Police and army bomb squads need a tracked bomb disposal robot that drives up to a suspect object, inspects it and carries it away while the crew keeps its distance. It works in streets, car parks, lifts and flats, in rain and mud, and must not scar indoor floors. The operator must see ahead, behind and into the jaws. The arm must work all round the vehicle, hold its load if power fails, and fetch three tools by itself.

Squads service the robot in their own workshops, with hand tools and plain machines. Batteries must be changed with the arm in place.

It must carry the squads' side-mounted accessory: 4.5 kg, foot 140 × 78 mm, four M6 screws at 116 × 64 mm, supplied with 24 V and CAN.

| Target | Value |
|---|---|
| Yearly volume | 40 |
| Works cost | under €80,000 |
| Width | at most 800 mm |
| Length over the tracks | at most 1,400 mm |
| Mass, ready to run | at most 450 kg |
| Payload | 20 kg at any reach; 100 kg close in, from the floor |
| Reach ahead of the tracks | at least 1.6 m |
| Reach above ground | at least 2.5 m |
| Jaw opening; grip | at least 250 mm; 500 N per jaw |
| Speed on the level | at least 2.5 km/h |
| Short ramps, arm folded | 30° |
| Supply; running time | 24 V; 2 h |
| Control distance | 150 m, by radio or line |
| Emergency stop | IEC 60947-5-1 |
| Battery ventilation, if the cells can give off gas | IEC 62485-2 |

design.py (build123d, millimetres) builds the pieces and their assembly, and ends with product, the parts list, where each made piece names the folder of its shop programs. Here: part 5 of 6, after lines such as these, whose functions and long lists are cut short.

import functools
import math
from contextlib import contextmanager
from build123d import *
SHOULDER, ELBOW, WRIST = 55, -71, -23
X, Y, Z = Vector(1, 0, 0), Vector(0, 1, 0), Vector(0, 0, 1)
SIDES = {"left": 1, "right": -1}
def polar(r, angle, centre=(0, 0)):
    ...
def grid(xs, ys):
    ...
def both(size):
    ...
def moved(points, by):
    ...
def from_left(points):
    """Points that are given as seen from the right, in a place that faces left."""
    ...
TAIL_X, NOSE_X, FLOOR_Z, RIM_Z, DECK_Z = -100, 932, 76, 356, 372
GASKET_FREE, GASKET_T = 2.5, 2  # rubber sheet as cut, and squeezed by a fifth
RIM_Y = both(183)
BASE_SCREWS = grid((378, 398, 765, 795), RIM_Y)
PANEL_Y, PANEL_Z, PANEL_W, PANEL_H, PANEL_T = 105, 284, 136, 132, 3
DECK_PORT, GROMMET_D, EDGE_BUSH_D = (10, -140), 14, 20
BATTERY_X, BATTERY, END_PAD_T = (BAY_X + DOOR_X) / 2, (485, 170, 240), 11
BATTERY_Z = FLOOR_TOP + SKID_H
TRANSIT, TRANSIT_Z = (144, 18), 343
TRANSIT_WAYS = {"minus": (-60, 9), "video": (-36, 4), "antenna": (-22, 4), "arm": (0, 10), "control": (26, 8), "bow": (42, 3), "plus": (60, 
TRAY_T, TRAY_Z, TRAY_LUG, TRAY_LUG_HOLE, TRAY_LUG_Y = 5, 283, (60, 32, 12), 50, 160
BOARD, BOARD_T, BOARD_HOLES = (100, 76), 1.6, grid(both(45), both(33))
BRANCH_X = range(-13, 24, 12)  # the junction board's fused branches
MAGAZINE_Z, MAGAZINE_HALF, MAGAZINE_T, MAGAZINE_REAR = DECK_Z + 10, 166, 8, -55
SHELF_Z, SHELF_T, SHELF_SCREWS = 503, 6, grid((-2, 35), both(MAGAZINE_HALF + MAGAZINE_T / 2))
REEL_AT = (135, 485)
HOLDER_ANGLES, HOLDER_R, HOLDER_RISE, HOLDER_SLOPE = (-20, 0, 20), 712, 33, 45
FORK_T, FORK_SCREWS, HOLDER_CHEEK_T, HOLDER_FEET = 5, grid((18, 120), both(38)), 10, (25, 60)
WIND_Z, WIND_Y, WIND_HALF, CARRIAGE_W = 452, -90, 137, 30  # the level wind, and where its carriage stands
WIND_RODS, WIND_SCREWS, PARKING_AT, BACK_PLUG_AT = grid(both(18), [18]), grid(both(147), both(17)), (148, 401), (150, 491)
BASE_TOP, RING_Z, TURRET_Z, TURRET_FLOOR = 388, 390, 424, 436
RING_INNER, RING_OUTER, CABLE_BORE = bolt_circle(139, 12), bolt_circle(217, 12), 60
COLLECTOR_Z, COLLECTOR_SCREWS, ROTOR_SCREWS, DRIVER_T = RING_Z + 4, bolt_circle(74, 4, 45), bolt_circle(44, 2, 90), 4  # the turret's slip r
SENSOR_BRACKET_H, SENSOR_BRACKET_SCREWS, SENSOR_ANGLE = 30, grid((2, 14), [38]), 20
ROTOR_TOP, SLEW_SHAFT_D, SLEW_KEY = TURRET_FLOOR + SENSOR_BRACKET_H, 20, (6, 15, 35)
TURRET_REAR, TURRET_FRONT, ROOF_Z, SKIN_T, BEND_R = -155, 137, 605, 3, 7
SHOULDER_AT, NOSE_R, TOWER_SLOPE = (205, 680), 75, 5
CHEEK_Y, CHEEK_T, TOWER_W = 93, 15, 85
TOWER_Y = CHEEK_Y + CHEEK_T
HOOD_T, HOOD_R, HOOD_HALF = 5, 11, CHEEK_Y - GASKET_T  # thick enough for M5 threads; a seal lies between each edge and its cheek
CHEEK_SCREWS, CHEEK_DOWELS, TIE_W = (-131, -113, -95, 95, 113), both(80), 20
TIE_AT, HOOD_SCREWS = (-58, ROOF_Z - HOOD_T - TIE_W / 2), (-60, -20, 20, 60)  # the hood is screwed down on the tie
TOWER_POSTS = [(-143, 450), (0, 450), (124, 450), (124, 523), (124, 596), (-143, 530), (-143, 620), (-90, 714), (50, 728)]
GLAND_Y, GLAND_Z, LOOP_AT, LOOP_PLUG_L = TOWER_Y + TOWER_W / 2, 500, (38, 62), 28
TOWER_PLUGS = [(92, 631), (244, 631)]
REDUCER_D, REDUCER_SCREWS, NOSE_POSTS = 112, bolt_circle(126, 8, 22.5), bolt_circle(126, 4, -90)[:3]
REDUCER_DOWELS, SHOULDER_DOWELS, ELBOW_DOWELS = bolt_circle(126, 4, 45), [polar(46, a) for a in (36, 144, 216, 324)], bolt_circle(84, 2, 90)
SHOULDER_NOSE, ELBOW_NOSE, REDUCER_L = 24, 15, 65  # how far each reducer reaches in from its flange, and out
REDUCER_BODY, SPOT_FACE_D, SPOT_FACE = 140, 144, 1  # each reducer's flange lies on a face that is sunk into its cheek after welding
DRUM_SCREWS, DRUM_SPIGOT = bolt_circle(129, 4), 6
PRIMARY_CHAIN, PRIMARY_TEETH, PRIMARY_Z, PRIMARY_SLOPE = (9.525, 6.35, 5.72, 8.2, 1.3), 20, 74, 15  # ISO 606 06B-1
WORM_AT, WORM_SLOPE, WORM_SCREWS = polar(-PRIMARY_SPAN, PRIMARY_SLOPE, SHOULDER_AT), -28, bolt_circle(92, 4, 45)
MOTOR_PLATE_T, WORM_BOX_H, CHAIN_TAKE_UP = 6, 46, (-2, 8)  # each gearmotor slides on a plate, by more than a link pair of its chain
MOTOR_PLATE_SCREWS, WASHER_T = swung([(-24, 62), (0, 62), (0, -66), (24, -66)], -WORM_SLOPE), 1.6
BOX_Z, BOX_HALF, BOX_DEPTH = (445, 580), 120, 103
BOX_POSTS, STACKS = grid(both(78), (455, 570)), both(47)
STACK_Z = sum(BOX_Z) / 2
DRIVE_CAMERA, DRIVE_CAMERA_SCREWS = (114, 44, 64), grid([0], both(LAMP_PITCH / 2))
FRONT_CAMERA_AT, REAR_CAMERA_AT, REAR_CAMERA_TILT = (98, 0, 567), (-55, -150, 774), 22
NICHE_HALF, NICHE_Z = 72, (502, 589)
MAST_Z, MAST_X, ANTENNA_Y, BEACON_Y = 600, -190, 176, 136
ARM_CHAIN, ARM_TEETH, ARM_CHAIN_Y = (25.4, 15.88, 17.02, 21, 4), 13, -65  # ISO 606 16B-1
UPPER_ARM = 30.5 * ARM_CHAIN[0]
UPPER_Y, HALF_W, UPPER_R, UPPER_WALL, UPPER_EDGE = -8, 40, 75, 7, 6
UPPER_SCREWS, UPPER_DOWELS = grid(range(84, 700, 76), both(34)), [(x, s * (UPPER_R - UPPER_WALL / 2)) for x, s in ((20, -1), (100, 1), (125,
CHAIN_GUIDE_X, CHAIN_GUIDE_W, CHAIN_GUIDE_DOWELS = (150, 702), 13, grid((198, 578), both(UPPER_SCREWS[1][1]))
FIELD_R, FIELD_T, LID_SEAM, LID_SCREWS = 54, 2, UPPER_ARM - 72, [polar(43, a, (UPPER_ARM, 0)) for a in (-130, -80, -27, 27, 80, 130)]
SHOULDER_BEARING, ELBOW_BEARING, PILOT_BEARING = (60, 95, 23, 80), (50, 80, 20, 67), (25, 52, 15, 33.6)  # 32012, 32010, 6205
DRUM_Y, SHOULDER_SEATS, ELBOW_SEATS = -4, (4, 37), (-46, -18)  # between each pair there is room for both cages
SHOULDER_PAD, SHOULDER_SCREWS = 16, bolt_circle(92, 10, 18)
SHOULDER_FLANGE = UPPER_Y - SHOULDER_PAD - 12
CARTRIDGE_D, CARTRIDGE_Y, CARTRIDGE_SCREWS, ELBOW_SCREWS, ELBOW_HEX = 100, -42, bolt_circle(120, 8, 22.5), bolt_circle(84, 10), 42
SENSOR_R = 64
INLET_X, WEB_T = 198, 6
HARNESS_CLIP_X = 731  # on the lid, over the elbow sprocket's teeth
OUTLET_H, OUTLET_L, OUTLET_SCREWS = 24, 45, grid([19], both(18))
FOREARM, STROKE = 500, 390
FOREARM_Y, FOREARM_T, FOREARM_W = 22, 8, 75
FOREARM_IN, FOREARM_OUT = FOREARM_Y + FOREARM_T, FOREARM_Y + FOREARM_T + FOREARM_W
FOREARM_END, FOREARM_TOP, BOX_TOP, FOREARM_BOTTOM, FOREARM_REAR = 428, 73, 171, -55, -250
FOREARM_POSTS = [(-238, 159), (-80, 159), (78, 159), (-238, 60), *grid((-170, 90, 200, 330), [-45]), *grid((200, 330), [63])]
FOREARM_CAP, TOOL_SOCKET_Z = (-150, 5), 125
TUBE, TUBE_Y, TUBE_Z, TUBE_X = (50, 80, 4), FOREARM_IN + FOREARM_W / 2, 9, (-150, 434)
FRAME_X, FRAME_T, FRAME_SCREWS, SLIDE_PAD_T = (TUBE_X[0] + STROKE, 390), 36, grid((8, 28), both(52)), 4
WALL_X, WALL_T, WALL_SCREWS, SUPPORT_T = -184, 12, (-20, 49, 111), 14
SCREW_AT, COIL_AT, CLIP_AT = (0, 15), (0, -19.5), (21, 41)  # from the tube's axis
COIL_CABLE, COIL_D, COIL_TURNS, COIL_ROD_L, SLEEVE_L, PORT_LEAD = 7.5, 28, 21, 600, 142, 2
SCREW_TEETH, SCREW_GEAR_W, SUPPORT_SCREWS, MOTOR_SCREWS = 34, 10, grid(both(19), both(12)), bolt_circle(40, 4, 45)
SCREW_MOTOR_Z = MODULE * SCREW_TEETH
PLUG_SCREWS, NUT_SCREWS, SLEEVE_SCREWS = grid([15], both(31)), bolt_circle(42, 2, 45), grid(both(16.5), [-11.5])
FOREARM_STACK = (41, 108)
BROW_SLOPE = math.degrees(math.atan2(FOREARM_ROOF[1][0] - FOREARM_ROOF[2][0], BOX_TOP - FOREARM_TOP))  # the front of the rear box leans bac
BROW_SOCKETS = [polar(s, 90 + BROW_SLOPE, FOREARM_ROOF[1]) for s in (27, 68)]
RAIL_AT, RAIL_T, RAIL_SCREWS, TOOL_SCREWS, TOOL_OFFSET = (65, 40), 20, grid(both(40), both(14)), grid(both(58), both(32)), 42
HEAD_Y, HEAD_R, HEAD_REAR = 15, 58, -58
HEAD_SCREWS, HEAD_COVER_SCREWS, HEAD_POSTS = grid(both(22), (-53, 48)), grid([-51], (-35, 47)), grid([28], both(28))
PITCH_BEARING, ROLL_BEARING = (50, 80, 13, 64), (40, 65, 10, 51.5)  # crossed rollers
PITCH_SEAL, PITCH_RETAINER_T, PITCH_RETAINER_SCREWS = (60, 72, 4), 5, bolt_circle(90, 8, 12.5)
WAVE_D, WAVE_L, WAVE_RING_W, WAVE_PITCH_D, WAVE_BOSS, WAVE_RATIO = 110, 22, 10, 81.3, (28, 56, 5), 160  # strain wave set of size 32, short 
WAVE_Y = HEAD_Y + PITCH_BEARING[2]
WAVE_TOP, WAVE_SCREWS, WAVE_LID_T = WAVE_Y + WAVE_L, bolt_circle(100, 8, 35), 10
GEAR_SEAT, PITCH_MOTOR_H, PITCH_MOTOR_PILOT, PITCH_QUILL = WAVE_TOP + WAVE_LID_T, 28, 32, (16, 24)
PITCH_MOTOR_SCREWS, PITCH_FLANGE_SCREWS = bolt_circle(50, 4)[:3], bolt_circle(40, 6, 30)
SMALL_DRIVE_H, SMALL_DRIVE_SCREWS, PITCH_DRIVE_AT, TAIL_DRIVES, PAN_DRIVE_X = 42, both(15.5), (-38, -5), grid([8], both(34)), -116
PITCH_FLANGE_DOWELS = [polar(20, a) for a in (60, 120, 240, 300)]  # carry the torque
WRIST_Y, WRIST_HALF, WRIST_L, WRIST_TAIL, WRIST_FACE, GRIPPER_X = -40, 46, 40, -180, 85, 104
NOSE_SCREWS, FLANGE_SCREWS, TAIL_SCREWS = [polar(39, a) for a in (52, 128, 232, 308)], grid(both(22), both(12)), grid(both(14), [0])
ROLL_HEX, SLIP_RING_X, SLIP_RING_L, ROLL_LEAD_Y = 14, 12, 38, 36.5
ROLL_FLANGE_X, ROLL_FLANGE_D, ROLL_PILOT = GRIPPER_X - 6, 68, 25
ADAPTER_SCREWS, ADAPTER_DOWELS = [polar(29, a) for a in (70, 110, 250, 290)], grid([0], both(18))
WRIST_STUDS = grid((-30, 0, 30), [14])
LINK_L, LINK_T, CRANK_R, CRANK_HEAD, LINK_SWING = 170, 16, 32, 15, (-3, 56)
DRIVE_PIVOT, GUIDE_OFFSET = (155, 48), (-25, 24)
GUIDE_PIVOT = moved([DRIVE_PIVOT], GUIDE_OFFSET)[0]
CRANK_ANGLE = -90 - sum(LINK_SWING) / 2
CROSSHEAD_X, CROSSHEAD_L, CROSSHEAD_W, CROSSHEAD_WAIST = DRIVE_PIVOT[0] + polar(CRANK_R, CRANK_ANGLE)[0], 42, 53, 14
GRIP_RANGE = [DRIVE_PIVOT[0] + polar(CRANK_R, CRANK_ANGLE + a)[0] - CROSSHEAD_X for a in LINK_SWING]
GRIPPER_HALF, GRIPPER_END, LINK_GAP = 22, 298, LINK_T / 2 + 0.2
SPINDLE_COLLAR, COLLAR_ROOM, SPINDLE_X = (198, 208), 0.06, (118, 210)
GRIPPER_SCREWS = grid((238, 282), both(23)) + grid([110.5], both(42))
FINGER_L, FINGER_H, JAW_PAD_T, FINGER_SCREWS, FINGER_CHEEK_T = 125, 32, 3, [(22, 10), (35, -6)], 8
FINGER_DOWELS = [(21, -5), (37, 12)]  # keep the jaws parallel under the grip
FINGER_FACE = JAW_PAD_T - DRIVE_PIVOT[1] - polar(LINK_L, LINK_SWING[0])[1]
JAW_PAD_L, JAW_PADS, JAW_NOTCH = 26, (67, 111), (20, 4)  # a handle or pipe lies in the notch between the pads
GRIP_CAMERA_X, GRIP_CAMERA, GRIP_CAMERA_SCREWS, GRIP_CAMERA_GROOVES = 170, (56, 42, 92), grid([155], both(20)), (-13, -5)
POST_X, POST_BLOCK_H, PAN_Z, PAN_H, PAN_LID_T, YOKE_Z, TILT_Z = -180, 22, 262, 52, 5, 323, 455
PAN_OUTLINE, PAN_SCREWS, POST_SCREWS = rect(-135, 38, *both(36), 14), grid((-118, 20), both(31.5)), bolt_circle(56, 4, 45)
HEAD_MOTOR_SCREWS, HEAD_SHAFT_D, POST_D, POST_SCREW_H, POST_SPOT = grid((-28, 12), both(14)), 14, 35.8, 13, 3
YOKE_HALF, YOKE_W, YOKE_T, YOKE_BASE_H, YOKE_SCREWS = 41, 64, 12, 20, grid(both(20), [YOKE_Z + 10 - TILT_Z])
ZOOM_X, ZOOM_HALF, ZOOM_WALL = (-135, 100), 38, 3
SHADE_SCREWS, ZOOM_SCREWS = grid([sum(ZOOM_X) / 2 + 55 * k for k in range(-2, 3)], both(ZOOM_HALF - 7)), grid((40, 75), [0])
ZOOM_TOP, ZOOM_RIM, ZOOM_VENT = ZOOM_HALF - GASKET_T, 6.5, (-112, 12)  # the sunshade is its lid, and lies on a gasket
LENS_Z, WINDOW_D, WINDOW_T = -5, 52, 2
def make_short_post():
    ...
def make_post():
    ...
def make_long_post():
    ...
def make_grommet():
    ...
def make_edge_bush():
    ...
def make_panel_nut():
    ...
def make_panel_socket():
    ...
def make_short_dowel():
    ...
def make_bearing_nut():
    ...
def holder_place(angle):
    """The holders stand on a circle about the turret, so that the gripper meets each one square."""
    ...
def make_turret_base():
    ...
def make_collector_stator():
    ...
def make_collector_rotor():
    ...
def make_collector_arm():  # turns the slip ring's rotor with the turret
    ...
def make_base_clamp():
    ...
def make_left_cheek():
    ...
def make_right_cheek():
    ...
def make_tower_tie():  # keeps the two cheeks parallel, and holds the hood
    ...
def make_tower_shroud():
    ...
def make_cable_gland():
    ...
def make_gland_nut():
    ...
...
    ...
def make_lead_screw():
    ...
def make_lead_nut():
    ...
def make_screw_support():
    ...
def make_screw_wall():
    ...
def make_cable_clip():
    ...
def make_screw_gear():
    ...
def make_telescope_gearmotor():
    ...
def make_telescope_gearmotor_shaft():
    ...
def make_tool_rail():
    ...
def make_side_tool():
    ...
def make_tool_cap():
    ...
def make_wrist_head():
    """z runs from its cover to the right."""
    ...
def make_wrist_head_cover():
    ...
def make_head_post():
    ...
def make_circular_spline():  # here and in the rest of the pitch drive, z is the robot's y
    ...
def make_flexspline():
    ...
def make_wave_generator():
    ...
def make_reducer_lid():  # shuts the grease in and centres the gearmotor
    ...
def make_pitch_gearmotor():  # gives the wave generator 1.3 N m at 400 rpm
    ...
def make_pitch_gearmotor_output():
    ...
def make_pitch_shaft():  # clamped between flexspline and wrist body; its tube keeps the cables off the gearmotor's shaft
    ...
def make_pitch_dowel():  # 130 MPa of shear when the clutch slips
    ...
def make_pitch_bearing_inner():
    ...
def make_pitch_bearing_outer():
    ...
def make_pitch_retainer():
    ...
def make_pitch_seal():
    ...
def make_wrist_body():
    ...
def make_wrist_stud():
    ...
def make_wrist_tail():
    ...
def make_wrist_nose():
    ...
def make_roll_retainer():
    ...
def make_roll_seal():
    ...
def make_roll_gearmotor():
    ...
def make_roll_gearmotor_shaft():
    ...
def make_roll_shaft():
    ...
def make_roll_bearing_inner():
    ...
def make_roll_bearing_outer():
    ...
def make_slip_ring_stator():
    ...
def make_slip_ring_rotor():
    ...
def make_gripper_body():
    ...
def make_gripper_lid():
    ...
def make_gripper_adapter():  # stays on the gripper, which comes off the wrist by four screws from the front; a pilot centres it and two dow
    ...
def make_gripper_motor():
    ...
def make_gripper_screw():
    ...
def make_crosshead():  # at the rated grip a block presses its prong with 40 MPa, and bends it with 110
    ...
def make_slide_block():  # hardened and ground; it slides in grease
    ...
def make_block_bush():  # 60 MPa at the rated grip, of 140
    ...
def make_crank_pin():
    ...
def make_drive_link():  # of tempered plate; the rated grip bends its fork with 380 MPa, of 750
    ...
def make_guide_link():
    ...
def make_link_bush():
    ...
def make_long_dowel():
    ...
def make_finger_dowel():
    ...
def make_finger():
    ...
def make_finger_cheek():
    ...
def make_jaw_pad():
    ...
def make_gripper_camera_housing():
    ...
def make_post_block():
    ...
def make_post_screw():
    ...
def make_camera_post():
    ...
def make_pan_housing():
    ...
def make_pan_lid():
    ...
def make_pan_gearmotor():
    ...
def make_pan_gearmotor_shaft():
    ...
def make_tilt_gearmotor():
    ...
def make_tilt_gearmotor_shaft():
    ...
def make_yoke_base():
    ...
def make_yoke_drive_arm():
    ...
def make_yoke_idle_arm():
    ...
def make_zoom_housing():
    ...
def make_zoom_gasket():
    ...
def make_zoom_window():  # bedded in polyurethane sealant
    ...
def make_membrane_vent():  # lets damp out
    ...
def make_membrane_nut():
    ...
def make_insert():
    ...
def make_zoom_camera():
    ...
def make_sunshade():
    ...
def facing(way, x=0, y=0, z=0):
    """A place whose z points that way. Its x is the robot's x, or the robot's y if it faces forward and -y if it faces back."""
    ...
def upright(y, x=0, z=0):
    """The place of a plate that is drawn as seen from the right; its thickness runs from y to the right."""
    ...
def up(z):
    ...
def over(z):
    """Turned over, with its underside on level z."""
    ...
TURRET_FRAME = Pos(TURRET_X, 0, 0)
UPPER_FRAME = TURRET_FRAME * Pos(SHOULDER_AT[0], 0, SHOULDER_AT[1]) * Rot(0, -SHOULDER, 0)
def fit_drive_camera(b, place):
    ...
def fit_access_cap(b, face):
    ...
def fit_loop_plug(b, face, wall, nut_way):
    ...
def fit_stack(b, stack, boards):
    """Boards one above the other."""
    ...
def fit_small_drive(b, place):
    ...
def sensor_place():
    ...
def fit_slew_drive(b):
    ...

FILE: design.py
def fit_collector(b):
    turn = Rot(0, 0, SENSOR_ANGLE)
    b.step([b.copy(make_collector_stator, Pos(), "hull"), b.copy(make_collector_rotor, turn)], Z, 250)
    b.screws(4, 16, up(COLLECTOR_Z + 7), COLLECTOR_SCREWS, body="hull")
    b.put(make_collector_arm, turn * up(ROTOR_TOP), Z, 150)
    b.screws(3, 10, turn * up(ROTOR_TOP + DRIVER_T), ROTOR_SCREWS)
    b.screws(4, 40, sensor_place(), SENSOR_BRACKET_SCREWS, SENSOR_BRACKET_H + DRIVER_T)


def fit_hood(b):
    """It goes on with the turret on the deck and the arm in place: down behind the drum, and forward under it."""
    with b.group("turret hood", [X * -8, Z * 320], 0):
        hood = b.put(make_turret_hood, upright(0))
        for y, way in ((HOOD_HALF + GASKET_FREE, Y), (-HOOD_HALF, -Y)):
            b.put(make_hood_seal, upright(y), way, 10, glue=hood)
        b.put(make_edge_bush, Pos(LOOP_AT) * over(ROOF_Z - HOOD_T), -Z, 15, press=hood)
        with b.group("cable outlet", Z, 20):
            b.put(make_cable_outlet, Pos(*LOOP_AT, ROOF_Z))
            fit_loop_plug(b, facing(-X, LOOP_AT[0] - OUTLET_L, LOOP_AT[1], ROOF_Z + OUTLET_H), PANEL_T, [X * 20, Z * -60])
        b.screws(5, 20, Pos(*LOOP_AT, ROOF_Z), OUTLET_SCREWS, 15)
        niche = b.put(make_camera_niche, Pos(), -Z, 180)  # its rim and its three leads are bedded in sealant that is not drawn
        with b.group("front camera", X, 90):
            fit_drive_camera(b, facing(X, *FRONT_CAMERA_AT))
        b.screws(4, 60, Pos(FRONT_CAMERA_AT) * over(-DRIVE_CAMERA[1] / 2), DRIVE_CAMERA_SCREWS)
        b.put_all(make_niche_plug, up(NICHE_Z[0]), moved(DRIVE_CAMERA_SCREWS, FRONT_CAMERA_AT), [Z * 10, X * 60], 0, press=niche)
    b.buttons(6, 16, up(ROOF_Z), grid([TIE_AT[0]], HOOD_SCREWS))

def fit_tower(b, side, s):
    out = Y * s
    with b.group(side + " tower", Z if s > 0 else out, 200):
        cheek = b.put(make_left_cheek if s > 0 else make_right_cheek, upright(TOWER_Y if s > 0 else -CHEEK_Y))
        shroud = b.put(make_tower_shroud, upright(TOWER_Y + TOWER_W if s > 0 else -TOWER_Y), out, 30, weld=cheek)  # all TIG
        b.put(make_tower_front, facing(X, TURRET_FRONT - SKIN_T, s * (TOWER_Y + TOWER_W / 2)), out, 100, weld=[cheek, shroud])
        if s > 0:
            b.put(make_mast_bracket, Pos(), -X, 30, weld=shroud)
        else:
            b.put(make_camera_wedge, upright(REAR_CAMERA_AT[1]), Z, 30, weld=shroud)
            with b.group("rear camera", Z, 40):
                fit_drive_camera(b, rear_camera_place() * facing(-X))
            b.screws(4, 50, rear_camera_place(), DRIVE_CAMERA_SCREWS, DRIVE_CAMERA[1] / 2)
        gland = facing(-X, TURRET_REAR, s * GLAND_Y, GLAND_Z)
        b.put(make_cable_gland, gland, -X, 20)
        b.put(make_gland_nut, gland * over(-SKIN_T), X, 20)
    b.put_all(make_torque_dowel, up(TURRET_FLOOR - 10), grid(CHEEK_DOWELS, [s * (CHEEK_Y + CHEEK_T / 2)]), -Z, 70, press="Turret floor-1")
    b.screws(8, 30, over(TURRET_Z), grid(CHEEK_SCREWS, [-s * (CHEEK_Y + CHEEK_T / 2)]))
    if s > 0:
        b.put(make_tower_tie, Pos(TIE_AT[0], 0, TIE_AT[1]) * Rot(0, 0, 90), -Y, 300)
    b.screws(6, 30, facing(out, TIE_AT[0], s * TOWER_Y, TIE_AT[1]), kind="Countersunk screw")


def fit_arm_drive(b, joint, s, pieces, carrier, ratio, phase):
    """Worm gearmotor, clutch, chain and reducer in one tower, and the tower's cover."""
    housing, output, pinion, gearmotor, shaft, cover = pieces
    out, fast, slow = Y * s, joint + " clutch", joint + " input"

    def axis(at, turn=0):
        return Pos(at[0], s * TOWER_Y, at[1]) * Rot(0, -turn, 0) * facing(out)
    with b.group(joint + " reducer", out, 130):
        unit = b.step([b.copy(housing, axis(SHOULDER_AT)), b.copy(output, axis(SHOULDER_AT, phase), carrier), b.copy(pinion, axis(SHOULDER_AT, PRIMARY_SLOPE), slow)])
        b.put_all(make_torque_dowel, axis(SHOULDER_AT) * up(-10 - SPOT_FACE), REDUCER_DOWELS, -out, 40, press=unit[0])
    b.screws(8, 90 if s > 0 else 70, axis(SHOULDER_AT), REDUCER_SCREWS, REDUCER_L - 10, sunk=10)
    with b.group(joint + " motor", out, 100):
        b.put(make_motor_plate, upright(s * (TOWER_Y + MOTOR_PLATE_T / 2) + MOTOR_PLATE_T / 2, *WORM_AT))
        motor = b.step([b.copy(gearmotor, axis(WORM_AT, WORM_SLOPE)), b.copy(shaft, axis(WORM_AT, PRIMARY_SLOPE), fast)], out, 20)
        b.screws(6, 45, axis(WORM_AT, WORM_SLOPE), WORM_SCREWS, MOTOR_PLATE_T + WORM_BOX_H - 6.5)
    slots = [(x, -s * z) for x, z in MOTOR_PLATE_SCREWS]
    b.put_all(make_slot_washer, axis(WORM_AT) * up(MOTOR_PLATE_T), slots, out, 100)
    b.screws(6, 20, axis(WORM_AT), slots, MOTOR_PLATE_T + WASHER_T)
    clutch = b.put(make_slip_clutch, axis(WORM_AT, PRIMARY_SLOPE), out, 40, fast, press=motor[1])
    wheel = b.put(make_input_sprocket, axis(SHOULDER_AT, PRIMARY_SLOPE), out, 40, slow, press=unit[2])
    chain = b.put(make_primary_chain, axis(WORM_AT, PRIMARY_SLOPE) * up(PRIMARY_Z), "wound")
    face = facing(out, 0, s * TOWER_Y)
    posts, nose_posts = ([(x, -s * z) for x, z in points] for points in (TOWER_POSTS, moved(NOSE_POSTS, SHOULDER_AT)))
    b.put_all(make_post, face, posts, out, 100)
    b.put_all(make_nose_post, face * up(REDUCER_L), nose_posts, out, 100)
    cover = b.put(cover, upright(s * (TOWER_Y + TOWER_W + SKIN_T / 2) + SKIN_T / 2), out, 20)  # on a bead of sealant that is not drawn
    b.buttons(5, 12, face, posts + nose_posts, TOWER_W + SKIN_T)
    if s > 0:
        fit_access_cap(b, axis(WORM_AT) * up(TOWER_W + SKIN_T))
    else:
        b.put_all(make_blanking_plug, face * up(TOWER_W + SKIN_T), TOWER_PLUGS, out, 10, snap=cover)
    for name, at in ((fast, WORM_AT), (slow, SHOULDER_AT)):
        b.joint(name, "turret", (at[0], s * (TOWER_Y + 40), at[1]), -Y)
    b.couple(slow, "shoulder" if s > 0 else carrier, [unit[2], unit[1]], ratio=ratio, unit=True)
    b.couple(fast, slow, [clutch, wheel], belt=chain)
    return motor


def build_upper_arm(b):
    left, right = facing(Y), facing(-Y)
    half = b.put(make_upper_arm, upright(UPPER_Y))
    shaft = b.put(make_shoulder_shaft, left, -Y, 200)
    b.put_all(make_torque_dowel, left * up(SHOULDER_FLANGE + 2), SHOULDER_DOWELS, -Y, 30, press=shaft)
    b.screws(8, 25, right, SHOULDER_SCREWS, -SHOULDER_FLANGE)
    b.put(make_read_head, facing(-Y, SENSOR_R, UPPER_Y + 1), -Y, 50)
    elbow = facing(Y, UPPER_ARM)
    with b.group("elbow bearings", Y, 50):
        cartridge = b.put(make_elbow_cartridge, elbow)
        for place, way in ((up(ELBOW_SEATS[1]), Y), (over(ELBOW_SEATS[0] + ELBOW_BEARING[2]), -Y)):
            b.press(b.pair(make_elbow_bearing_cone, make_elbow_bearing_cup, elbow * place, ("forearm", "upper arm"), way, 50)[1], cartridge)
        b.put(make_elbow_seal, elbow * over(ELBOW_SEATS[1] + ELBOW_BEARING[2] + 9), Y, 15, press=cartridge)
    b.screws(6, 20, elbow, CARTRIDGE_SCREWS, UPPER_Y + 5.5)
    b.put(make_magnet_ring, elbow * up(UPPER_Y + 12), Y, 20, glue=cartridge)
    with b.on("forearm"):
        b.put(make_elbow_shaft, elbow, Y, 100)
        driven = b.put(make_elbow_sprocket, facing(-Y, UPPER_ARM) * Rot(0, 0, -90), -Y, 45)
        b.put(make_bearing_nut, facing(-Y, UPPER_ARM, -64), -Y, 20)
    b.press(b.pair(make_pilot_bearing_inner, make_pilot_bearing_outer, left * up(SHOULDER_FLANGE), ("elbow drive", "upper arm"), -Y, 40)[1], shaft)
    driver = b.put(make_elbow_drive_sprocket, right * Rot(0, 0, 90), -Y, 40, "elbow drive", press="Pilot bearing inner-1")
    chain = b.put(make_elbow_chain, upright(ARM_CHAIN_Y), "wound")
    fit_loop_plug(b, facing(Y, INLET_X, UPPER_Y), WEB_T, -Y)
    b.put_all(make_locating_dowel, upright(UPPER_Y - HALF_W + 8), UPPER_DOWELS + CHAIN_GUIDE_DOWELS, -Y, 60, press=half)
    b.put_all(make_chain_guide, upright(UPPER_Y - HALF_W), [(0, y) for _, y in UPPER_SCREWS[:2]], -Y, 100)
    cover = b.put(make_shoulder_cover, upright(UPPER_Y - HALF_W), -Y, 100)
    b.put(make_upper_arm_cover, upright(UPPER_Y - HALF_W), -Y, 100)
    b.screws(5, 50, upright(UPPER_Y - 2 * HALF_W + 2), UPPER_SCREWS)
    with b.group("elbow lid", -Y, 20):
        lid = b.put(make_elbow_lid, upright(UPPER_Y - 2 * HALF_W))
        b.put(make_harness_clip, facing(Y, HARNESS_CLIP_X, UPPER_Y - 2 * HALF_W), Y, 15, glue=lid)
    b.buttons(4, 6, upright(UPPER_Y - 2 * HALF_W), LID_SCREWS, FIELD_T)
    b.put(make_sprocket_seal, left * up(UPPER_Y - 2 * HALF_W - 2), -Y, 60, press=cover)
    b.joint("shoulder", "turret", (0, SHOULDER_SEATS[1], 0), -Y, "upper arm", range=[90 - 144 - SHOULDER, 90 + 85 - SHOULDER])
    b.joint("elbow", "upper arm", (UPPER_ARM, ELBOW_SEATS[1], 0), -Y, "forearm", range=[-162 - ELBOW, 58 - ELBOW])  # 220 degrees; in the last 15 of folding the controller keeps the wrist's tail off the upper arm
    b.joint("elbow drive", "upper arm", (0, SHOULDER_FLANGE, 0), -Y)
    b.couple("elbow drive", "elbow", [driver, driven], belt=chain)


def fit_shoulder(b):
    axis = facing(Y, SHOULDER_AT[0], 0, SHOULDER_AT[1])
    width = SHOULDER_BEARING[2]
    with b.group("shoulder drum", [Y * -10, X * 200], 0):
        drum = b.put(make_shoulder_drum, axis)
        for place, way in ((over(SHOULDER_SEATS[0] + width), -Y), (up(SHOULDER_SEATS[1]), Y)):
            b.press(b.pair(make_shoulder_bearing_cone, make_shoulder_bearing_cup, axis * place, ("upper arm", "turret"), way, 80)[1], drum)
        b.put(make_shoulder_seal, axis * up(DRUM_Y), -Y, 15, press=drum)
        b.put(make_magnet_ring, axis * over(DRUM_Y), -Y, 15, glue=drum)
    b.screws(6, 30, axis, DRUM_SCREWS, TOWER_Y - SPOT_FACE, "Countersunk screw")
    with b.on("upper arm", UPPER_FRAME), b.group("upper arm", -Y, 350):
        build_upper_arm(b)
    b.put(make_shoulder_nut, axis * up(SHOULDER_SEATS[1] + width), Y, 150, "upper arm")


def turret_stack(y):
    return facing(-X, TURRET_REAR, y, STACK_Z) * Rot(0, 0, 90)


def fit_amplifiers(b):
    for y, upper in zip(STACKS, (make_junction_board, make_joint_amplifier)):
        fit_stack(b, turret_stack(y), [make_joint_amplifier, upper])
    wall = facing(-X, TURRET_REAR)
    b.put_all(make_long_post, wall, BOX_POSTS, -X, 15)
    with b.group("amplifier box", -X, 120):
        box = b.put(make_box_wall, Pos(TURRET_REAR, 0, 0))
        for z, way in ((BOX_Z[0], -Z), (BOX_Z[1] - SKIN_T, Z)):
            b.put(make_box_end, Pos(TURRET_REAR, 0, z), way, 20, weld=box)  # TIG
    b.buttons(5, 12, wall, BOX_POSTS, BOX_DEPTH)


def build_turret(b):
    with b.on("turret", TURRET_FRAME):
        with b.group("turret", Z, 300):
            fit_slew_drive(b)
            fit_tower(b, "left", 1)
            fit_shoulder(b)
            motor = fit_arm_drive(b, "shoulder", 1, (make_shoulder_reducer, make_shoulder_reducer_output, make_shoulder_reducer_input, make_shoulder_gearmotor,
                                                     make_shoulder_gearmotor_shaft, make_left_tower_cover), "upper arm", 80, SHOULDER)
            b.drive("shoulder", motor, 1000, 1250, 8)  # 0.95 N m x 28 x 0.7 x 80 x 0.85
            fit_tower(b, "right", -1)
            motor = fit_arm_drive(b, "elbow", -1, (make_elbow_reducer, make_elbow_reducer_output, make_elbow_reducer_input, make_elbow_gearmotor,
                                                   make_elbow_gearmotor_shaft, make_right_tower_cover), "elbow drive", 64, SHOULDER + 90)
            b.drive("elbow", motor, 520, 660, 10, **{"with": "shoulder"})  # 0.64 N m x 28 x 0.7 x 64 x 0.85
            b.put(make_antenna, Pos(MAST_X, ANTENNA_Y, MAST_Z), Z, 20)
            b.put(make_beacon, Pos(MAST_X, BEACON_Y, MAST_Z), Z, 20)
            b.put(make_turret_base, Pos(), -Z, 20, "hull")
            b.screws(8, 20, over(DECK_Z + 9), RING_INNER, body="hull")
    b.screws(8, 30, up(BASE_TOP), BASE_SCREWS[:4])
    b.put_all(make_base_clamp, up(BASE_TOP), grid([BASE_SCREWS[4][0] + 15], RIM_Y), Z, 10)
    for k in (4, 5):
        b.screws(8, 45, up(BASE_TOP + 14), BASE_SCREWS[k::2], sunk=8)
    with b.on("turret", TURRET_FRAME):
        fit_collector(b)
        fit_hood(b)
        fit_amplifiers(b)


FOREARM_FRAME = UPPER_FRAME * Pos(UPPER_ARM, 0, 0) * Rot(0, -ELBOW, 0)
WRIST_FRAME = FOREARM_FRAME * Pos(FOREARM, WRIST_Y, 0) * Rot(0, -WRIST, 0)
HEAD_FRAME = FOREARM_FRAME * Pos(POST_X, TUBE_Y, 0)
FOREARM_STACK_PLACE = facing(Y, FOREARM_STACK[0], FOREARM_IN, FOREARM_STACK[1])


def along_tube(x):
    return facing(X, x, TUBE_Y, TUBE_Z)


def build_wrist_head(b):
    axis, right = facing(Y, FOREARM), upright(HEAD_Y, FOREARM)
    output = axis * Rot(0, 0, -WRIST)
    b.put(make_wrist_head, upright(FOREARM_OUT, FOREARM))
    b.pair(make_pitch_bearing_inner, make_pitch_bearing_outer, axis * up(HEAD_Y), ("wrist", "tube"), -Y, 20)
    with b.group("pitch retainer", -Y, 10):
        retainer = b.put(make_pitch_retainer, right)
        b.put(make_pitch_seal, axis * up(HEAD_Y - PITCH_RETAINER_T), -Y, 10, press=retainer)
    b.buttons(4, 12, right, PITCH_RETAINER_SCREWS, PITCH_RETAINER_T)
    with b.on("wrist"):
        with b.group("wrist body", -Y, 110):
            shaft = b.put(make_pitch_shaft, output)
            b.put_all(make_pitch_dowel, output * up(WAVE_Y + WAVE_BOSS[2] - 35), PITCH_FLANGE_DOWELS, -Y, 40, press=shaft)
            with b.on("wrist", WRIST_FRAME):
                b.put(make_wrist_body, facing(X), -Y, 15)
        cup = b.put(make_flexspline, output, Y, 80)
        b.screws(6, 40, output, PITCH_FLANGE_SCREWS, WAVE_Y + WAVE_BOSS[2])
    b.put(make_circular_spline, axis, Y, 70)
    with b.group("pitch motor", Y, 70):
        b.put(make_reducer_lid, axis)
        motor = b.pair(make_pitch_gearmotor, make_pitch_gearmotor_output, axis, ("tube", "wave generator"), Y, 25)
        b.screws(4, 16, axis * over(WAVE_TOP + 1.5), from_left(PITCH_MOTOR_SCREWS), kind="Countersunk screw")
        wave = b.put(make_wave_generator, axis, -Y, 15, "wave generator", press=motor[1])  # the far end of the hollow shaft stands on the anvil, which spares its bearings
    b.screws(5, 30, axis, from_left(WAVE_SCREWS), GEAR_SEAT)
    fit_small_drive(b, facing(Y, FOREARM + PITCH_DRIVE_AT[0], GEAR_SEAT, PITCH_DRIVE_AT[1]) * Rot(0, 0, 90))
    b.put_all(make_head_post, axis * up(GEAR_SEAT), HEAD_POSTS, Y, 60)
    b.couple("wave generator", "wrist pitch", [wave, cup], ratio=-WAVE_RATIO, unit=True)
    b.drive("wrist pitch", motor, 110, 130, 15)  # 0.12 N m x 18 x 0.6 x 160 x 0.6 give 124; the clutch slips at the peak


def build_telescope(b):
    with b.on("tube"):
        tube = b.put(make_sliding_tube, along_tube(TUBE_X[0]))
        b.put(make_tube_flange, along_tube(TUBE_X[1]), X, 20, weld=tube)  # TIG
        with b.group("wrist head", X, 170):
            build_wrist_head(b)
        b.screws(6, 20, facing(-X, TUBE_X[1], TUBE_Y, TUBE_Z), HEAD_SCREWS)
    for x in FRAME_X[::-1]:
        with b.group(f"guide at {x}", -X, x + 200):
            frame = b.put(make_guide_frame, along_tube(x))
            for way, half in ((Y, TUBE[0] / 2), (-Y, TUBE[0] / 2), (Z, TUBE[1] / 2), (-Z, TUBE[1] / 2)):
                b.put(make_slide_pad, facing(way, *(Vector(x + FRAME_T / 2, TUBE_Y, TUBE_Z) - way * (half + SLIDE_PAD_T))), [way * 8, X * 40], press=frame)
            if x == FRAME_X[1]:
                b.put(make_tube_wiper, along_tube(x + FRAME_T), X, 10, glue=frame)
    with b.on("tube"):
        with b.group("tube plug", -X, 200):
            plug = b.put(make_tube_plug, along_tube(TUBE_X[0]))
            lead_nut = b.put(make_lead_nut, along_tube(TUBE_X[0] + 40) * Pos(SCREW_AT), X, 45)
            b.screws(5, 16, along_tube(TUBE_X[0] + 46) * Pos(SCREW_AT), NUT_SCREWS)
            b.put(make_coil_sleeve, along_tube(TUBE_X[0] + 40) * Pos(COIL_AT), X, 20)
            b.screws(4, 12, along_tube(TUBE_X[0] + 44) * Pos(COIL_AT), SLEEVE_SCREWS)
        for s in both(1):
            b.buttons(5, 10, facing(Y * s, TUBE_X[0], TUBE_Y + s * TUBE[0] / 2, TUBE_Z), PLUG_SCREWS)
    meshed, screw_z = Rot(0, 0, 180 / SCREW_TEETH), TUBE_Z + SCREW_AT[1]
    with b.group("screw drive", -X, COIL_ROD_L + 20):
        b.put(make_screw_wall, along_tube(WALL_X))
        support, screw = b.pair(make_screw_support, make_lead_screw, along_tube(WALL_X) * Pos(SCREW_AT) * Rot(0, 0, 180), ("forearm", "lead screw"), X, 40)
        front = along_tube(WALL_X + WALL_T)
        b.screws(4, 20, front * Pos(SCREW_AT), SUPPORT_SCREWS, SUPPORT_T - 4.5)
        b.put(make_coil_rod, front * Pos(COIL_AT), X, 20)
        b.put(make_cable_clip, front * Pos(CLIP_AT), X, 20)
        b.screws(4, 12, front, [CLIP_AT], 1.5)
        rear = facing(-X, WALL_X, TUBE_Y, screw_z)
        face = rear * Pos(0, SCREW_MOTOR_Z, -WALL_T)
        motor = b.step([b.copy(make_telescope_gearmotor, face), b.copy(make_telescope_gearmotor_shaft, face * meshed, "screw pinion")], X, 45)
        b.screws(5, 16, face, MOTOR_SCREWS, WALL_T - 5)
        gears = []
        for body, place in (("screw pinion", rear * Pos(0, SCREW_MOTOR_Z, 1) * meshed), ("lead screw", rear * up(1))):
            gears.append(b.put(make_screw_gear, place, -X, 25, body))
            b.screws(5, 8, place * facing(X, 13, 0, 15), kind="Set screw", body=body)
    b.joint("telescope", "forearm", (FRAME_X[1], TUBE_Y, TUBE_Z), X, "tube", "slide", range=[0, STROKE])
    b.stops += [{"joint": "telescope", "at": 0, "between": [plug, support]}, {"joint": "telescope", "at": STROKE, "between": [plug, frame]}]
    b.joint("lead screw", "forearm", (WALL_X, TUBE_Y, screw_z), X)
    b.joint("screw pinion", "forearm", (WALL_X, TUBE_Y, screw_z + SCREW_MOTOR_Z), X)
    b.couple("lead screw", "telescope", [screw, lead_nut], ratio=-360 / 4, unit=True)
    b.couple("screw pinion", "lead screw", gears, ratio=-1)
    b.drive("telescope", motor, 1500, 2000, 40)  # 0.64 N m x 5 x 0.87 on a screw of 40 % give 1,750; hoisting 100 kg takes 1,480


def build_forearm(b):
    with b.group("forearm housing", Y, 100):
        plate = b.put(make_forearm_plate, upright(FOREARM_IN))
        roof = b.put(make_forearm_roof, upright(TUBE_Y), Y, 20, weld=plate)  # all TIG
        b.put(make_forearm_keel, upright(TUBE_Y), Y, 90, weld=[plate, roof])
        b.put(make_roof_rib, facing(X, POST_X - 26), Y, 90, weld=[plate, roof])
        b.put(make_post_block, Pos(POST_X, TUBE_Y, BOX_TOP), Z, 20, weld=roof)
        b.put(make_edge_bush, Pos(POST_X, TUBE_Y) * over(BOX_TOP - SKIN_T), -Z, 15, press=roof)
        socket = facing(-X, FOREARM_REAR, TUBE_Y, TOOL_SOCKET_Z)
        b.put(make_panel_socket, socket, -X, 30)
        b.put(make_panel_nut, socket * over(-SKIN_T), X, 30)
        for x, z in BROW_SOCKETS:
            socket = Pos(x, TUBE_Y, z) * Rot(0, -BROW_SLOPE, 0) * facing(X)
            b.put(make_accessory_socket, socket, Plane(socket).z_dir, 30)
            b.put(make_panel_nut, socket * over(-SKIN_T), -Plane(socket).z_dir, 30)
    b.put_all(make_torque_dowel, facing(Y, 0, FOREARM_Y - 10) * Rot(0, 0, ELBOW), ELBOW_DOWELS, Y, 30, press=plate)
    b.screws(8, 18, facing(Y, 0, FOREARM_IN) * Rot(0, 0, ELBOW), ELBOW_SCREWS)
    b.put(make_read_head, facing(Y, 0, UPPER_Y + 15, SENSOR_R), Y, 110)
    left, right = facing(Y, 0, FOREARM_OUT + SKIN_T), upright(FOREARM_Y)
    posts = [(x, -z) for x, z in FOREARM_POSTS]
    b.put_all(make_short_post, facing(Y, 0, FOREARM_IN), posts, Y, 90)
    fit_stack(b, FOREARM_STACK_PLACE, [make_joint_amplifier, make_joint_amplifier, make_junction_board])
    with b.group("telescope", Y, 100):
        build_telescope(b)
    frames = [p for x in FRAME_X for p in moved(FRAME_SCREWS, (x, TUBE_Z))] + [(WALL_X + WALL_T / 2, TUBE_Z + z) for z in WALL_SCREWS]
    b.buttons(6, 20, right, frames)
    rail = left * Pos(RAIL_AT[0], -RAIL_AT[1])
    with b.group("forearm cover", Y, 20):
        b.put(make_forearm_cover, upright(FOREARM_OUT + SKIN_T))
        b.put(make_tool_rail, rail, Y, 10)
        b.buttons(6, 16, rail * over(-SKIN_T), RAIL_SCREWS)
        fit_access_cap(b, left * Pos(FOREARM_CAP[0], -FOREARM_CAP[1]))
    b.buttons(6, 16, left, [(x, -z) for x, z in frames])
    b.buttons(5, 12, left, posts)
    return rail


def fit_slide_block(b, side, link):
    name, pin = side + " slide block", (*polar(CRANK_R, CRANK_ANGLE, DRIVE_PIVOT), 0)
    with b.on(name), b.group(name, -Y, 20):
        block = b.put(make_slide_block, Pos(pin))
        b.put(make_block_bush, Pos(pin), Z, 10, press=block)
    b.put(make_crank_pin, Pos(pin) * up(-LINK_T / 2), Z, 20, press=link)
    b.joint(name, "crosshead", pin, Y, kind="slide")
    b.loops.append({"between": [name, side + " drive link"], "at": b.point(*pin), "axis": b.way(Z)})


def build_gripper(b):
    body = b.put(make_gripper_body, up(-GRIPPER_HALF))
    with b.group("spindle", Z, 30):
        motor = b.pair(make_gripper_motor, make_gripper_screw, facing(X), ("gripper", "gripper screw"), None, 0)
        crosshead = b.put(make_crosshead, Pos(CROSSHEAD_X, 0, 0), -X, 35, "crosshead")
    b.joint("grip", "gripper", (CROSSHEAD_X, 0, 0), X, "crosshead", "slide", range=GRIP_RANGE)
    b.joint("gripper screw", "gripper", (SPINDLE_COLLAR[0], 0, 0), X)
    b.couple("gripper screw", "grip", [motor[1], crosshead], ratio=-360 / 2)
    # 0.095 N m x 111 x 0.75 give 7.9, and the greased screw needs 6.6 for 600 N at each finger; the drive's current limit sets the grip in steps under 1 N
    b.drive("grip", motor, 7700, 8000, 3)  # 0.095 N m x 111 x 0.75 give 7.9 N m, and the greased screw takes 6.6; the drive sets the grip in steps of under 1 N
    hands = {side: b.frame * Rot(0 if s > 0 else 180, 0, 0) for side, s in SIDES.items()}
    for side, s in SIDES.items():
        for piece, name, at in ((make_drive_link, side + " drive link", DRIVE_PIVOT), (make_guide_link, side + " guide link", GUIDE_PIVOT)):
            with b.on(name, hands[side]), b.group(name, Z * s, 30):
                link = b.put(piece, Pos(at))
                b.put_all(make_link_bush, Pos(at), [(0, 0), (LINK_L, 0)], Z, 20, press=link)
                b.joint(name, "gripper", (*at, 0), Z)
                if piece is make_drive_link:
                    fit_slide_block(b, side, link)
    b.put(make_gripper_lid, over(GRIPPER_HALF), Z, 30)
    b.screws(4, 25, up(GRIPPER_HALF - 3), GRIPPER_SCREWS)
    b.put_all(make_long_dowel, up(-20), [(x, s * y) for x, y in (DRIVE_PIVOT, GUIDE_PIVOT) for s in both(1)], Z, 45, press=body)
    pads = []
    for side in SIDES:
        name = side + " finger"
        with b.on(name, hands[side] * Pos(DRIVE_PIVOT[0] + LINK_L, DRIVE_PIVOT[1])):
            with b.group(name, X, 60):
                finger, cheeks = b.put(make_finger, Pos()), []
                b.put_all(make_finger_dowel, up(-15), FINGER_DOWELS, Z, 30, press=finger)
                for s, z in ((1, LINK_GAP), (-1, -LINK_GAP - FINGER_CHEEK_T)):
                    cheeks.append(b.put(make_finger_cheek, up(z), Z * s, 15))
                    b.buttons(5, 14, facing(Z * s), [(x, s * y) for x, y in FINGER_SCREWS], LINK_GAP + FINGER_CHEEK_T)
                pads.append(b.put_all(make_jaw_pad, upright(FINGER_FACE), grid(JAW_PADS, [0]), -Y, 10, glue=finger)[-1])
            b.put_all(make_short_dowel, up(-16), [(0, 0), GUIDE_OFFSET], Z, 36, press=cheeks)
            b.joint(name, side + " drive link", (0, 0, 0), Z)
            b.loops.append({"between": [side + " guide link", name], "at": b.point(*GUIDE_OFFSET), "axis": b.way(Z)})
    b.stops += [{"joint": "grip", "at": GRIP_RANGE[0], "between": pads}, {"joint": "grip", "at": GRIP_RANGE[1], "between": [crosshead, body]}]
    with b.group("gripper adapter", -X, 20):
        adapter = b.put(make_gripper_adapter, facing(X))
        b.put_all(make_locating_dowel, facing(X, ROLL_FLANGE_X - 5), ADAPTER_DOWELS, X, 20, press=adapter)
    b.screws(5, 16, facing(-X, ROLL_FLANGE_X), FLANGE_SCREWS, kind="Countersunk screw")


def build_roll_shaft(b):
    shaft = b.put(make_roll_shaft, facing(X))
    with b.on("wrist"), b.group("roll retainer", -X, 130):
        retainer = b.put(make_roll_retainer, facing(X, WRIST_FACE))
        b.put(make_roll_seal, facing(-X, WRIST_FACE + 5), X, 10, press=retainer)
    b.pair(make_roll_bearing_inner, make_roll_bearing_outer, facing(-X, WRIST_FACE), ("gripper", "wrist"), -X, 120)
    b.put(make_bearing_nut, facing(-X, WRIST_FACE - ROLL_BEARING[2]), -X, 110)
    rotor, _ = b.pair(make_slip_ring_rotor, make_slip_ring_stator, facing(X, SLIP_RING_X), ("gripper", "wrist"), -X, 90)
    b.joins.append([rotor, shaft, "glue"])

def build_wrist(b):
    """On the wrist body, which came with the head."""
    for y, z in TAIL_DRIVES:
        fit_small_drive(b, facing(-X, -WRIST_L, y, z))
    motor = b.pair(make_roll_gearmotor, make_roll_gearmotor_shaft, facing(X, -WRIST_L), ("wrist", "gripper"), -X, 45)
    b.screws(5, 18, facing(X, 10 - WRIST_L), MOTOR_SCREWS)
    b.put(make_wrist_tail, facing(X), -X, 150)
    b.buttons(4, 10, facing(-X, WRIST_TAIL), TAIL_SCREWS)
    b.put_all(make_wrist_stud, over(-WRIST_HALF), [(x, -y) for x, y in WRIST_STUDS], -Z, 15)
    b.put(make_wrist_nose, facing(X), X, 15)
    with b.on("gripper"), b.group("roll shaft", X, 120):
        build_roll_shaft(b)
    b.screws(4, 60, facing(X, WRIST_FACE + 5), NOSE_SCREWS)
    b.screws(5, 20, facing(-Z, SLIP_RING_X + 8, 0, -WRIST_HALF), kind="Set screw")
    with b.on("gripper"):
        with b.group("gripper", X, 20):
            build_gripper(b)
        b.screws(5, 12, facing(X, GRIPPER_X), ADAPTER_SCREWS)
        eye = facing(X, GRIP_CAMERA_X, 0, GRIPPER_HALF + GRIP_CAMERA[1] / 2)
        housing = b.put(make_gripper_camera_housing, eye, Z, 30)
        b.screws(4, 50, up(GRIPPER_HALF + GRIP_CAMERA[1]), GRIP_CAMERA_SCREWS)
        b.put(make_bullet_camera, eye * up(GRIP_CAMERA[2] / 2), X, 55, glue=housing)
    at = (0, HEAD_Y + PITCH_BEARING[2] / 2 - WRIST_Y, 0)
    b.joint("wrist pitch", "tube", at, -Y, "wrist", range=[-95 - WRIST, 120 - WRIST])
    b.joint("wave generator", "tube", (0, GEAR_SEAT - WRIST_Y, 0), -Y)
    b.joint("wrist roll", "wrist", (WRIST_FACE, 0, 0), X, "gripper")
    b.drive("wrist roll", motor, 40, 45, 60)  # 0.22 N m x 300 x 0.68


def build_camera_head(b):
    with b.group("camera head", Z, 40):
        b.put(make_camera_post, Pos())
        b.put(make_pan_housing, up(PAN_Z), Z, 10)
        b.screws(4, 12, up(PAN_Z + 5), POST_SCREWS)
        fit_small_drive(b, Pos(PAN_DRIVE_X, 0, PAN_Z + 5) * Rot(0, 0, 90))
        lid = up(PAN_Z + PAN_H)
        with b.group("pan drive", Z, 45):
            b.put(make_pan_lid, lid)
            pan = b.pair(make_pan_gearmotor, make_pan_gearmotor_shaft, lid, ("forearm", "yoke"), -Z, 30)
            b.buttons(4, 12, lid, HEAD_MOTOR_SCREWS, PAN_LID_T)
        b.buttons(4, 12, lid, PAN_SCREWS, PAN_LID_T)
        with b.on("yoke"):
            base = b.put(make_yoke_base, up(YOKE_Z), Z, 20)
            b.put(make_grommet, up(YOKE_Z + YOKE_BASE_H), Z, 10, press=base)
            b.screws(5, 12, facing(X, 18, 0, YOKE_Z + 7), kind="Set screw")
            b.put(make_yoke_idle_arm, upright(-YOKE_HALF, 0, TILT_Z), -Y, 20)
            b.buttons(5, 20, upright(-YOKE_HALF - YOKE_T, 0, TILT_Z), YOKE_SCREWS)
            with b.on("camera", HEAD_FRAME * up(TILT_Z)), b.group("camera", Y, 100):
                housing = b.put(make_zoom_housing, Pos())
                b.put_all(make_insert, up(ZOOM_TOP), SHADE_SCREWS, Z, 12, press=housing)
                b.put(make_grommet, facing(-X, ZOOM_X[0], 0, -24), -X, 10, press=housing)
                b.put(make_zoom_window, facing(X, ZOOM_X[1], 0, LENS_Z), X, 10, glue=housing)
                b.put(make_membrane_vent, Pos(ZOOM_VENT) * over(-ZOOM_HALF), -Z, 15)
                b.put(make_membrane_nut, Pos(*ZOOM_VENT, ZOOM_WALL - ZOOM_HALF), Z, 80)
                wall = facing(Y, 0, ZOOM_HALF - ZOOM_WALL)
                tilt = b.step([b.copy(make_tilt_gearmotor, wall), b.copy(make_tilt_gearmotor_shaft, wall * Rot(0, 0, -90), "yoke")], [Y * -26, Z * 70])  # its face is bedded in sealant
                b.buttons(4, 10, wall, HEAD_MOTOR_SCREWS, ZOOM_WALL)
                b.put(make_zoom_camera, up(ZOOM_WALL - ZOOM_HALF), [X * -3.6, Z * 80])
                b.buttons(4, 10, over(-ZOOM_HALF), ZOOM_SCREWS)
                b.put(make_zoom_gasket, up(ZOOM_TOP), Z, 10)
                b.put(make_sunshade, facing(X), Z, 25)
                b.buttons(4, 10, up(ZOOM_HALF + 2), SHADE_SCREWS)
            b.put(make_yoke_drive_arm, upright(YOKE_HALF + YOKE_T, 0, TILT_Z), Y, 25)
            b.buttons(5, 20, facing(Y, 0, YOKE_HALF + YOKE_T, TILT_Z), [(x, -z) for x, z in YOKE_SCREWS])
            b.screws(5, 16, Pos(0, YOKE_HALF + YOKE_T / 2, TILT_Z + 22), kind="Set screw")
    for out in (-X, Y):
        b.put(make_post_screw, facing(out, 0, 0, BOX_TOP + POST_SCREW_H) * up(POST_D / 2 - POST_SPOT + 30), out, 35)
    b.joint("camera pan", "forearm", (0, 0, PAN_Z + PAN_H), Z, "yoke", range=[-170, 170])
    b.joint("camera tilt", "yoke", (0, 0, TILT_Z), -Y, "camera", range=[-35, 40])
    b.drive("camera pan", pan, 3.5, 5, 60)  # both worms lock themselves
    b.drive("camera tilt", tilt[::-1], 3.5, 5, 60)


def build_arm(b):
    with b.on("forearm", FOREARM_FRAME):
        rail = build_forearm(b)
        with b.on("wrist", WRIST_FRAME):
            build_wrist(b)
        with b.on("tube"):
            face = facing(Y, FOREARM, FOREARM_OUT + SKIN_T)
            b.put(make_wrist_head_cover, upright(FOREARM_OUT + SKIN_T, FOREARM), Y, 20)
            b.buttons(4, 10, face, from_left(HEAD_COVER_SCREWS))
            b.buttons(5, 12, face, HEAD_POSTS)
            fit_access_cap(b, face)
        tool = b.put(make_side_tool, rail * up(RAIL_T), Y, 20)
        b.screws(6, 20, rail, TOOL_SCREWS, RAIL_T + 8)
        b.put(make_tool_cap, rail * facing(-X, -215, 0, RAIL_T + TOOL_OFFSET), -X, 30, press=tool)
    with b.on("forearm", HEAD_FRAME):
        build_camera_head(b)


# ---------------------------------------------------------------- cables

def spots(body, frame=Location()):
    return lambda *points: [(body, (frame * Pos(*p)).position) for p in points]


def lead(d, corners, finish="black rubber", bend=None):
    """A cable through corners (body, point), bent round at a little over three diameters, at one given radius, or at one for each corner."""
    ways = [(b[1] - a[1]).normalized() for a, b in zip(corners, corners[1:])]
    through, radii = [], bend if isinstance(bend, tuple) else [bend or 3.1 * d] * len(corners)
    for (body, p), radius, before, after in zip(corners, radii, ways[:1] + ways, ways + ways[-1:]):
        back = radius * math.tan(math.radians(before.get_angle(after)) / 2)
        ends = [(p - before * back, before), (p + after * back, after)] if back > 0.5 else [(p, after)]
        through += [[body, [round(v, 2) for v in at], [round(v, 4) for v in way]] for at, way in ends]
    return {"d": d, "finish": finish, "through": through}


def stack_leads(stack, count, junction=False):
    """The harness arrives under a stack of boards; its tails go round the edge to the sockets of each board. A junction board lies on top."""
    amplifier = [((-29, 31), Y, 3.2), ((0, 31), Y, 5), ((43, -20), X, 3.2), ((24, -32), -Y, 3.2), ((-4, -32), -Y, 3.2), ((-24, -32), -Y, 3.2)]  # supply, motor, brake, encoders, Hall sensors, CAN
    sockets = [(Vector(at) + Z.cross(out) * (stagger * (k - 1)), out, k, 3) for k in range(count - junction) for at, out, stagger in amplifier]
    if junction:  # feed, branches, lamps, video, two cameras, CAN
        sockets += [(Vector(at), out, count - 1, d) for at, out, d in (((-34, 31), Y, 5), *[((x - 2, 31), Y, 3) for x in BRANCH_X], ((43, -3), X, 3), ((43, 20), X, 3),
                                                                       ((0, -32), -Y, 3), ((14, -32), -Y, 3), ((-20, -32), -Y, 3))]
    leads = []
    for at, out, k, d in sockets:
        top = 10 + BOARD_T + k * (20 + BOARD_T)
        leads.append(lead(d, stack(*[at + out * reach + Z * z for reach, z in ((-6, 10 - d / 2), (2, 5), (19, 5), (19, top + 14), (0, top + 14), (0, top))]), bend=9.3))
    return leads


def coiled_lead(before, after, x0):
    """The wrist's cable: a tail, turns that are set round the rod and stretch to 3.4 times their length, and a tail."""
    cable, pitch, r = lead(COIL_CABLE, before), COIL_CABLE + 0.3, (COIL_D - COIL_CABLE) / 2
    for k in range(1, 4 * COIL_TURNS + 1):
        place = FOREARM_FRAME * along_tube(x0 + k * pitch / 4) * Pos(COIL_AT) * Rot(0, 0, -90 * k) * Pos(0, -r)
        way = ((place * Pos(-2 * math.pi * r, 0, pitch)).position - place.position).normalized()
        cable["through"].append(["forearm", [round(v, 2) for v in place.position], [round(v, 4) for v in way]])
    cable["through"] += lead(COIL_CABLE, after)["through"]
    return cable


def hull_cables():
    hull, turret, red = spots("hull"), spots("turret", TURRET_FRAME), "red rubber"
    holder = spots("hull", holder_place(HOLDER_ANGLES[0]) * up(SHELF_Z + SHELF_T + HOLDER_RISE) * Rot(0, -HOLDER_SLOPE, 0))
    board, stack, plugs = TRAY_Z + 10 + BOARD_T, TURRET_REAR - 10, ROTOR_TOP - 90
    pole_x, pole_z, carriage = BATTERY_X + BATTERY[0] / 2 - 35, BATTERY_Z + BATTERY[2] - 6, spots("level wind")

    def transit(name, *xs):
        return [(x, TRANSIT_WAYS[name][0], TRANSIT_Z) for x in xs]
    return [
        lead(9, hull((pole_x, -46, pole_z - 9), (pole_x, 46, pole_z - 9))),  # battery to battery
        lead(9, hull((pole_x, 115, pole_z + 2), (772, 103, TRANSIT_Z), *transit("plus", 680, 300), (300, 0, 303), (264, 0, 303)), red),  # plus to the fuse
        lead(9, hull((220, 0, 315), (220, 0, 352), (150, 138, 352), (5, 138, 352), (-35, 138, 322), (-58, 138, 322)), red),  # to the main switch
        lead(9, hull((-58, 147, 313), (118, 147, 313), (118, 24, 313)), red),  # to the contactor
        *[lead(7, hull((139, s * 12, 314), (175, s * 12, 314), (175, s * 38, 314)), red) for s in both(1)],  # to the track amplifiers
        lead(9, hull((pole_x, -115, pole_z + 2), (772, -103, TRANSIT_Z), *transit("minus", 680, 320), (285, -70, 308), (258, -70, 308))),  # minus
        lead(7, hull((188, -38, 300), (188, 38, 300))),
        *[lead(11, hull((258, s * 100, 303), (297, s * 100, 303), (297, s * 112, 194))) for s in both(1)],  # track motors, brakes, encoders
        lead(7, hull((142, -45, 303), (0, -45, 303), (0, -15, 303))),  # to the minus bar
        *[lead(7, hull((81, s * 8, 300), (49, s * 8, 300)), red) for s in both(1)],  # to the 40 A fuse from behind the contactor, to the 5 A fuse from before it
        lead(3, hull((-9, 8, 294), (-38, 8, 294), (-38, 124, 294), (-65, 124, 294)), red),  # 5 A fuse to key
        lead(3, hull((-65, 118, 287), (-35, 118, 287), (-35, 112, 328), (2, 112, 328), (2, 112, board)), red),  # key to controller
        lead(3, hull((-65, 104, 320), (2, 104, 320), (2, 104, board))),  # lamp
        lead(5, hull((-58, 69, 318), (-30, 69, 318), (40, 15, 318), (81, 15, 318))),  # stop button
        lead(3, hull((-58, 76, 318), (-30, 76, 318), (20, 90, 318), (67, 122, 318), (67, 122, board))),  # its second contact
        lead(6, hull((-84, 135, 250), (-55, 135, 250), (-55, -8, 297), (-9, -8, 297))),  # charger to the 25 A fuse and the minus bar
        lead(6, hull((20, -15, 290), (20, -34, 290), (130, -34, 290), (180, -10, 290), (206, -10, 290)), red),  # and on to the main fuse
        lead(5, hull((-84, 79, 250), (-64, 79, 250), (-64, 30, 298), (-64, -80, 298), (-1, -80, 298))),  # wire link
        lead(5, hull((20, 58, board), (20, 58, 335), (20, -80, 335), (20, -80, 313))),  # radio
        lead(4, hull((60, 58, board), (60, 58, 330), (60, 0, 330), (81, 0, 330))),  # contactor coil
        lead(4, hull((88, 100, board), (88, 100, 338), (155, 100, 338), (155, 100, 323))),  # CAN and minus
        lead(4, hull((157, 38, 296), (157, -38, 296))),
        lead(6, hull((117, DECK_PORT[1], REEL_AT[1]), (*DECK_PORT, REEL_AT[1]), (*DECK_PORT, DECK_Z + LOOP_PLUG_L))),  # reel: fibre, supply and CAN
        lead(4, hull((*DECK_PORT, DECK_Z + LOOP_PLUG_L), (*DECK_PORT, 416), (6, 146, 416), (6, 146, WIND_Z - 17.5))),  # level wind
        lead(3, hull((*DECK_PORT, DECK_Z - 15), (*DECK_PORT, 338), (10, -105, 338), (10, -105, 313))),  # the fibre, on to the radio
        lead(4, hull((14, -136, DECK_Z - 15), (14, -136, 328), (42, -6, 328), (42, -6, 309)), red),  # the reel's supply and CAN
        lead(10, hull((32, -8, 309), (32, -8, 350), (160, -12, 350), (240, -12, 350), *transit("arm", 310, 556), (556, 0, plugs))),  # the arm's supply
        lead(10, turret((-9, 0, ROTOR_TOP), (-9, 0, 500), (-60, -66, 492), (stack, -66, 492))),
        lead(8, hull((88, 70, board), (88, 70, 341), *transit("control", 200, 480), (571, 14, TRANSIT_Z), (571, 14, plugs)), "grey rubber"),  # CAN and control rail
        lead(8, turret((6, 8, ROTOR_TOP), (6, 8, 535), (-50, -62, 535), (stack, -62, 535)), "grey rubber"),
        lead(4, hull((91, -90, 300), (124, -90, 300), (124, -90, 331), *transit("video", 290, 520), (581, -10, TRANSIT_Z), (581, -10, plugs))),  # video, to the radio
        lead(4, turret((11, -2, ROTOR_TOP), (11, -2, 507), (-50, -42, 507), (stack, -42, 507))),  # from the turret's junction board
        lead(3, hull((838, 100, 394), (822, 100, 394), (822, 100, TRANSIT_Z), *transit("bow", 822, 312), (285, 42, 361), (80, -110, 361), (80, -110, 313))),  # bow camera, to the radio
        lead(3, hull((-110, -75, 310), (-1, -75, 310))),  # stern camera, to the radio
        lead(4, hull((91, -75, 300), (115, -75, 300), (115, -75, 336), *transit("antenna", 290, 520), (571, -14, TRANSIT_Z), (571, -14, plugs))),
        lead(4, turret((6, -8, ROTOR_TOP), (6, -8, 484), (30, 4, 484), (30, 34, 482), (-13, 70, 476), (-13, GLAND_Y + 2, 476), (-110, GLAND_Y + 2, GLAND_Z),
                       (MAST_X, GLAND_Y + 2, GLAND_Z), (MAST_X, ANTENNA_Y, 560), (MAST_X, ANTENNA_Y, MAST_Z - 14))),  # antenna
        lead(4, hull((REEL_AT[0] - 14, WIND_Y, REEL_AT[1] - 71)) + carriage((-15, WIND_Y, WIND_Z), (MAGAZINE_REAR - 11, WIND_Y, WIND_Z))),  # the tether, from the drum through the eye
        lead(22, carriage((MAGAZINE_REAR - 11, WIND_Y, WIND_Z), (-168, WIND_Y, WIND_Z)) + hull((-195, 30, 540)) + holder((95, -66, FORK_T + 4)), "#8d9094 plastic"),  # its guide hose keeps it off the tracks; it is laid up while the radio is used
        lead(6, hull((MAGAZINE_REAR - 12, *PARKING_AT), (-150, *PARKING_AT), (-178, 150, 520)) + holder((5, -88, 12), (150, -99, 9), (150, -54, 16), (95, -66, FORK_T + 4)), "#c8c8c0 plastic"),  # the tether's end, parked
    ]
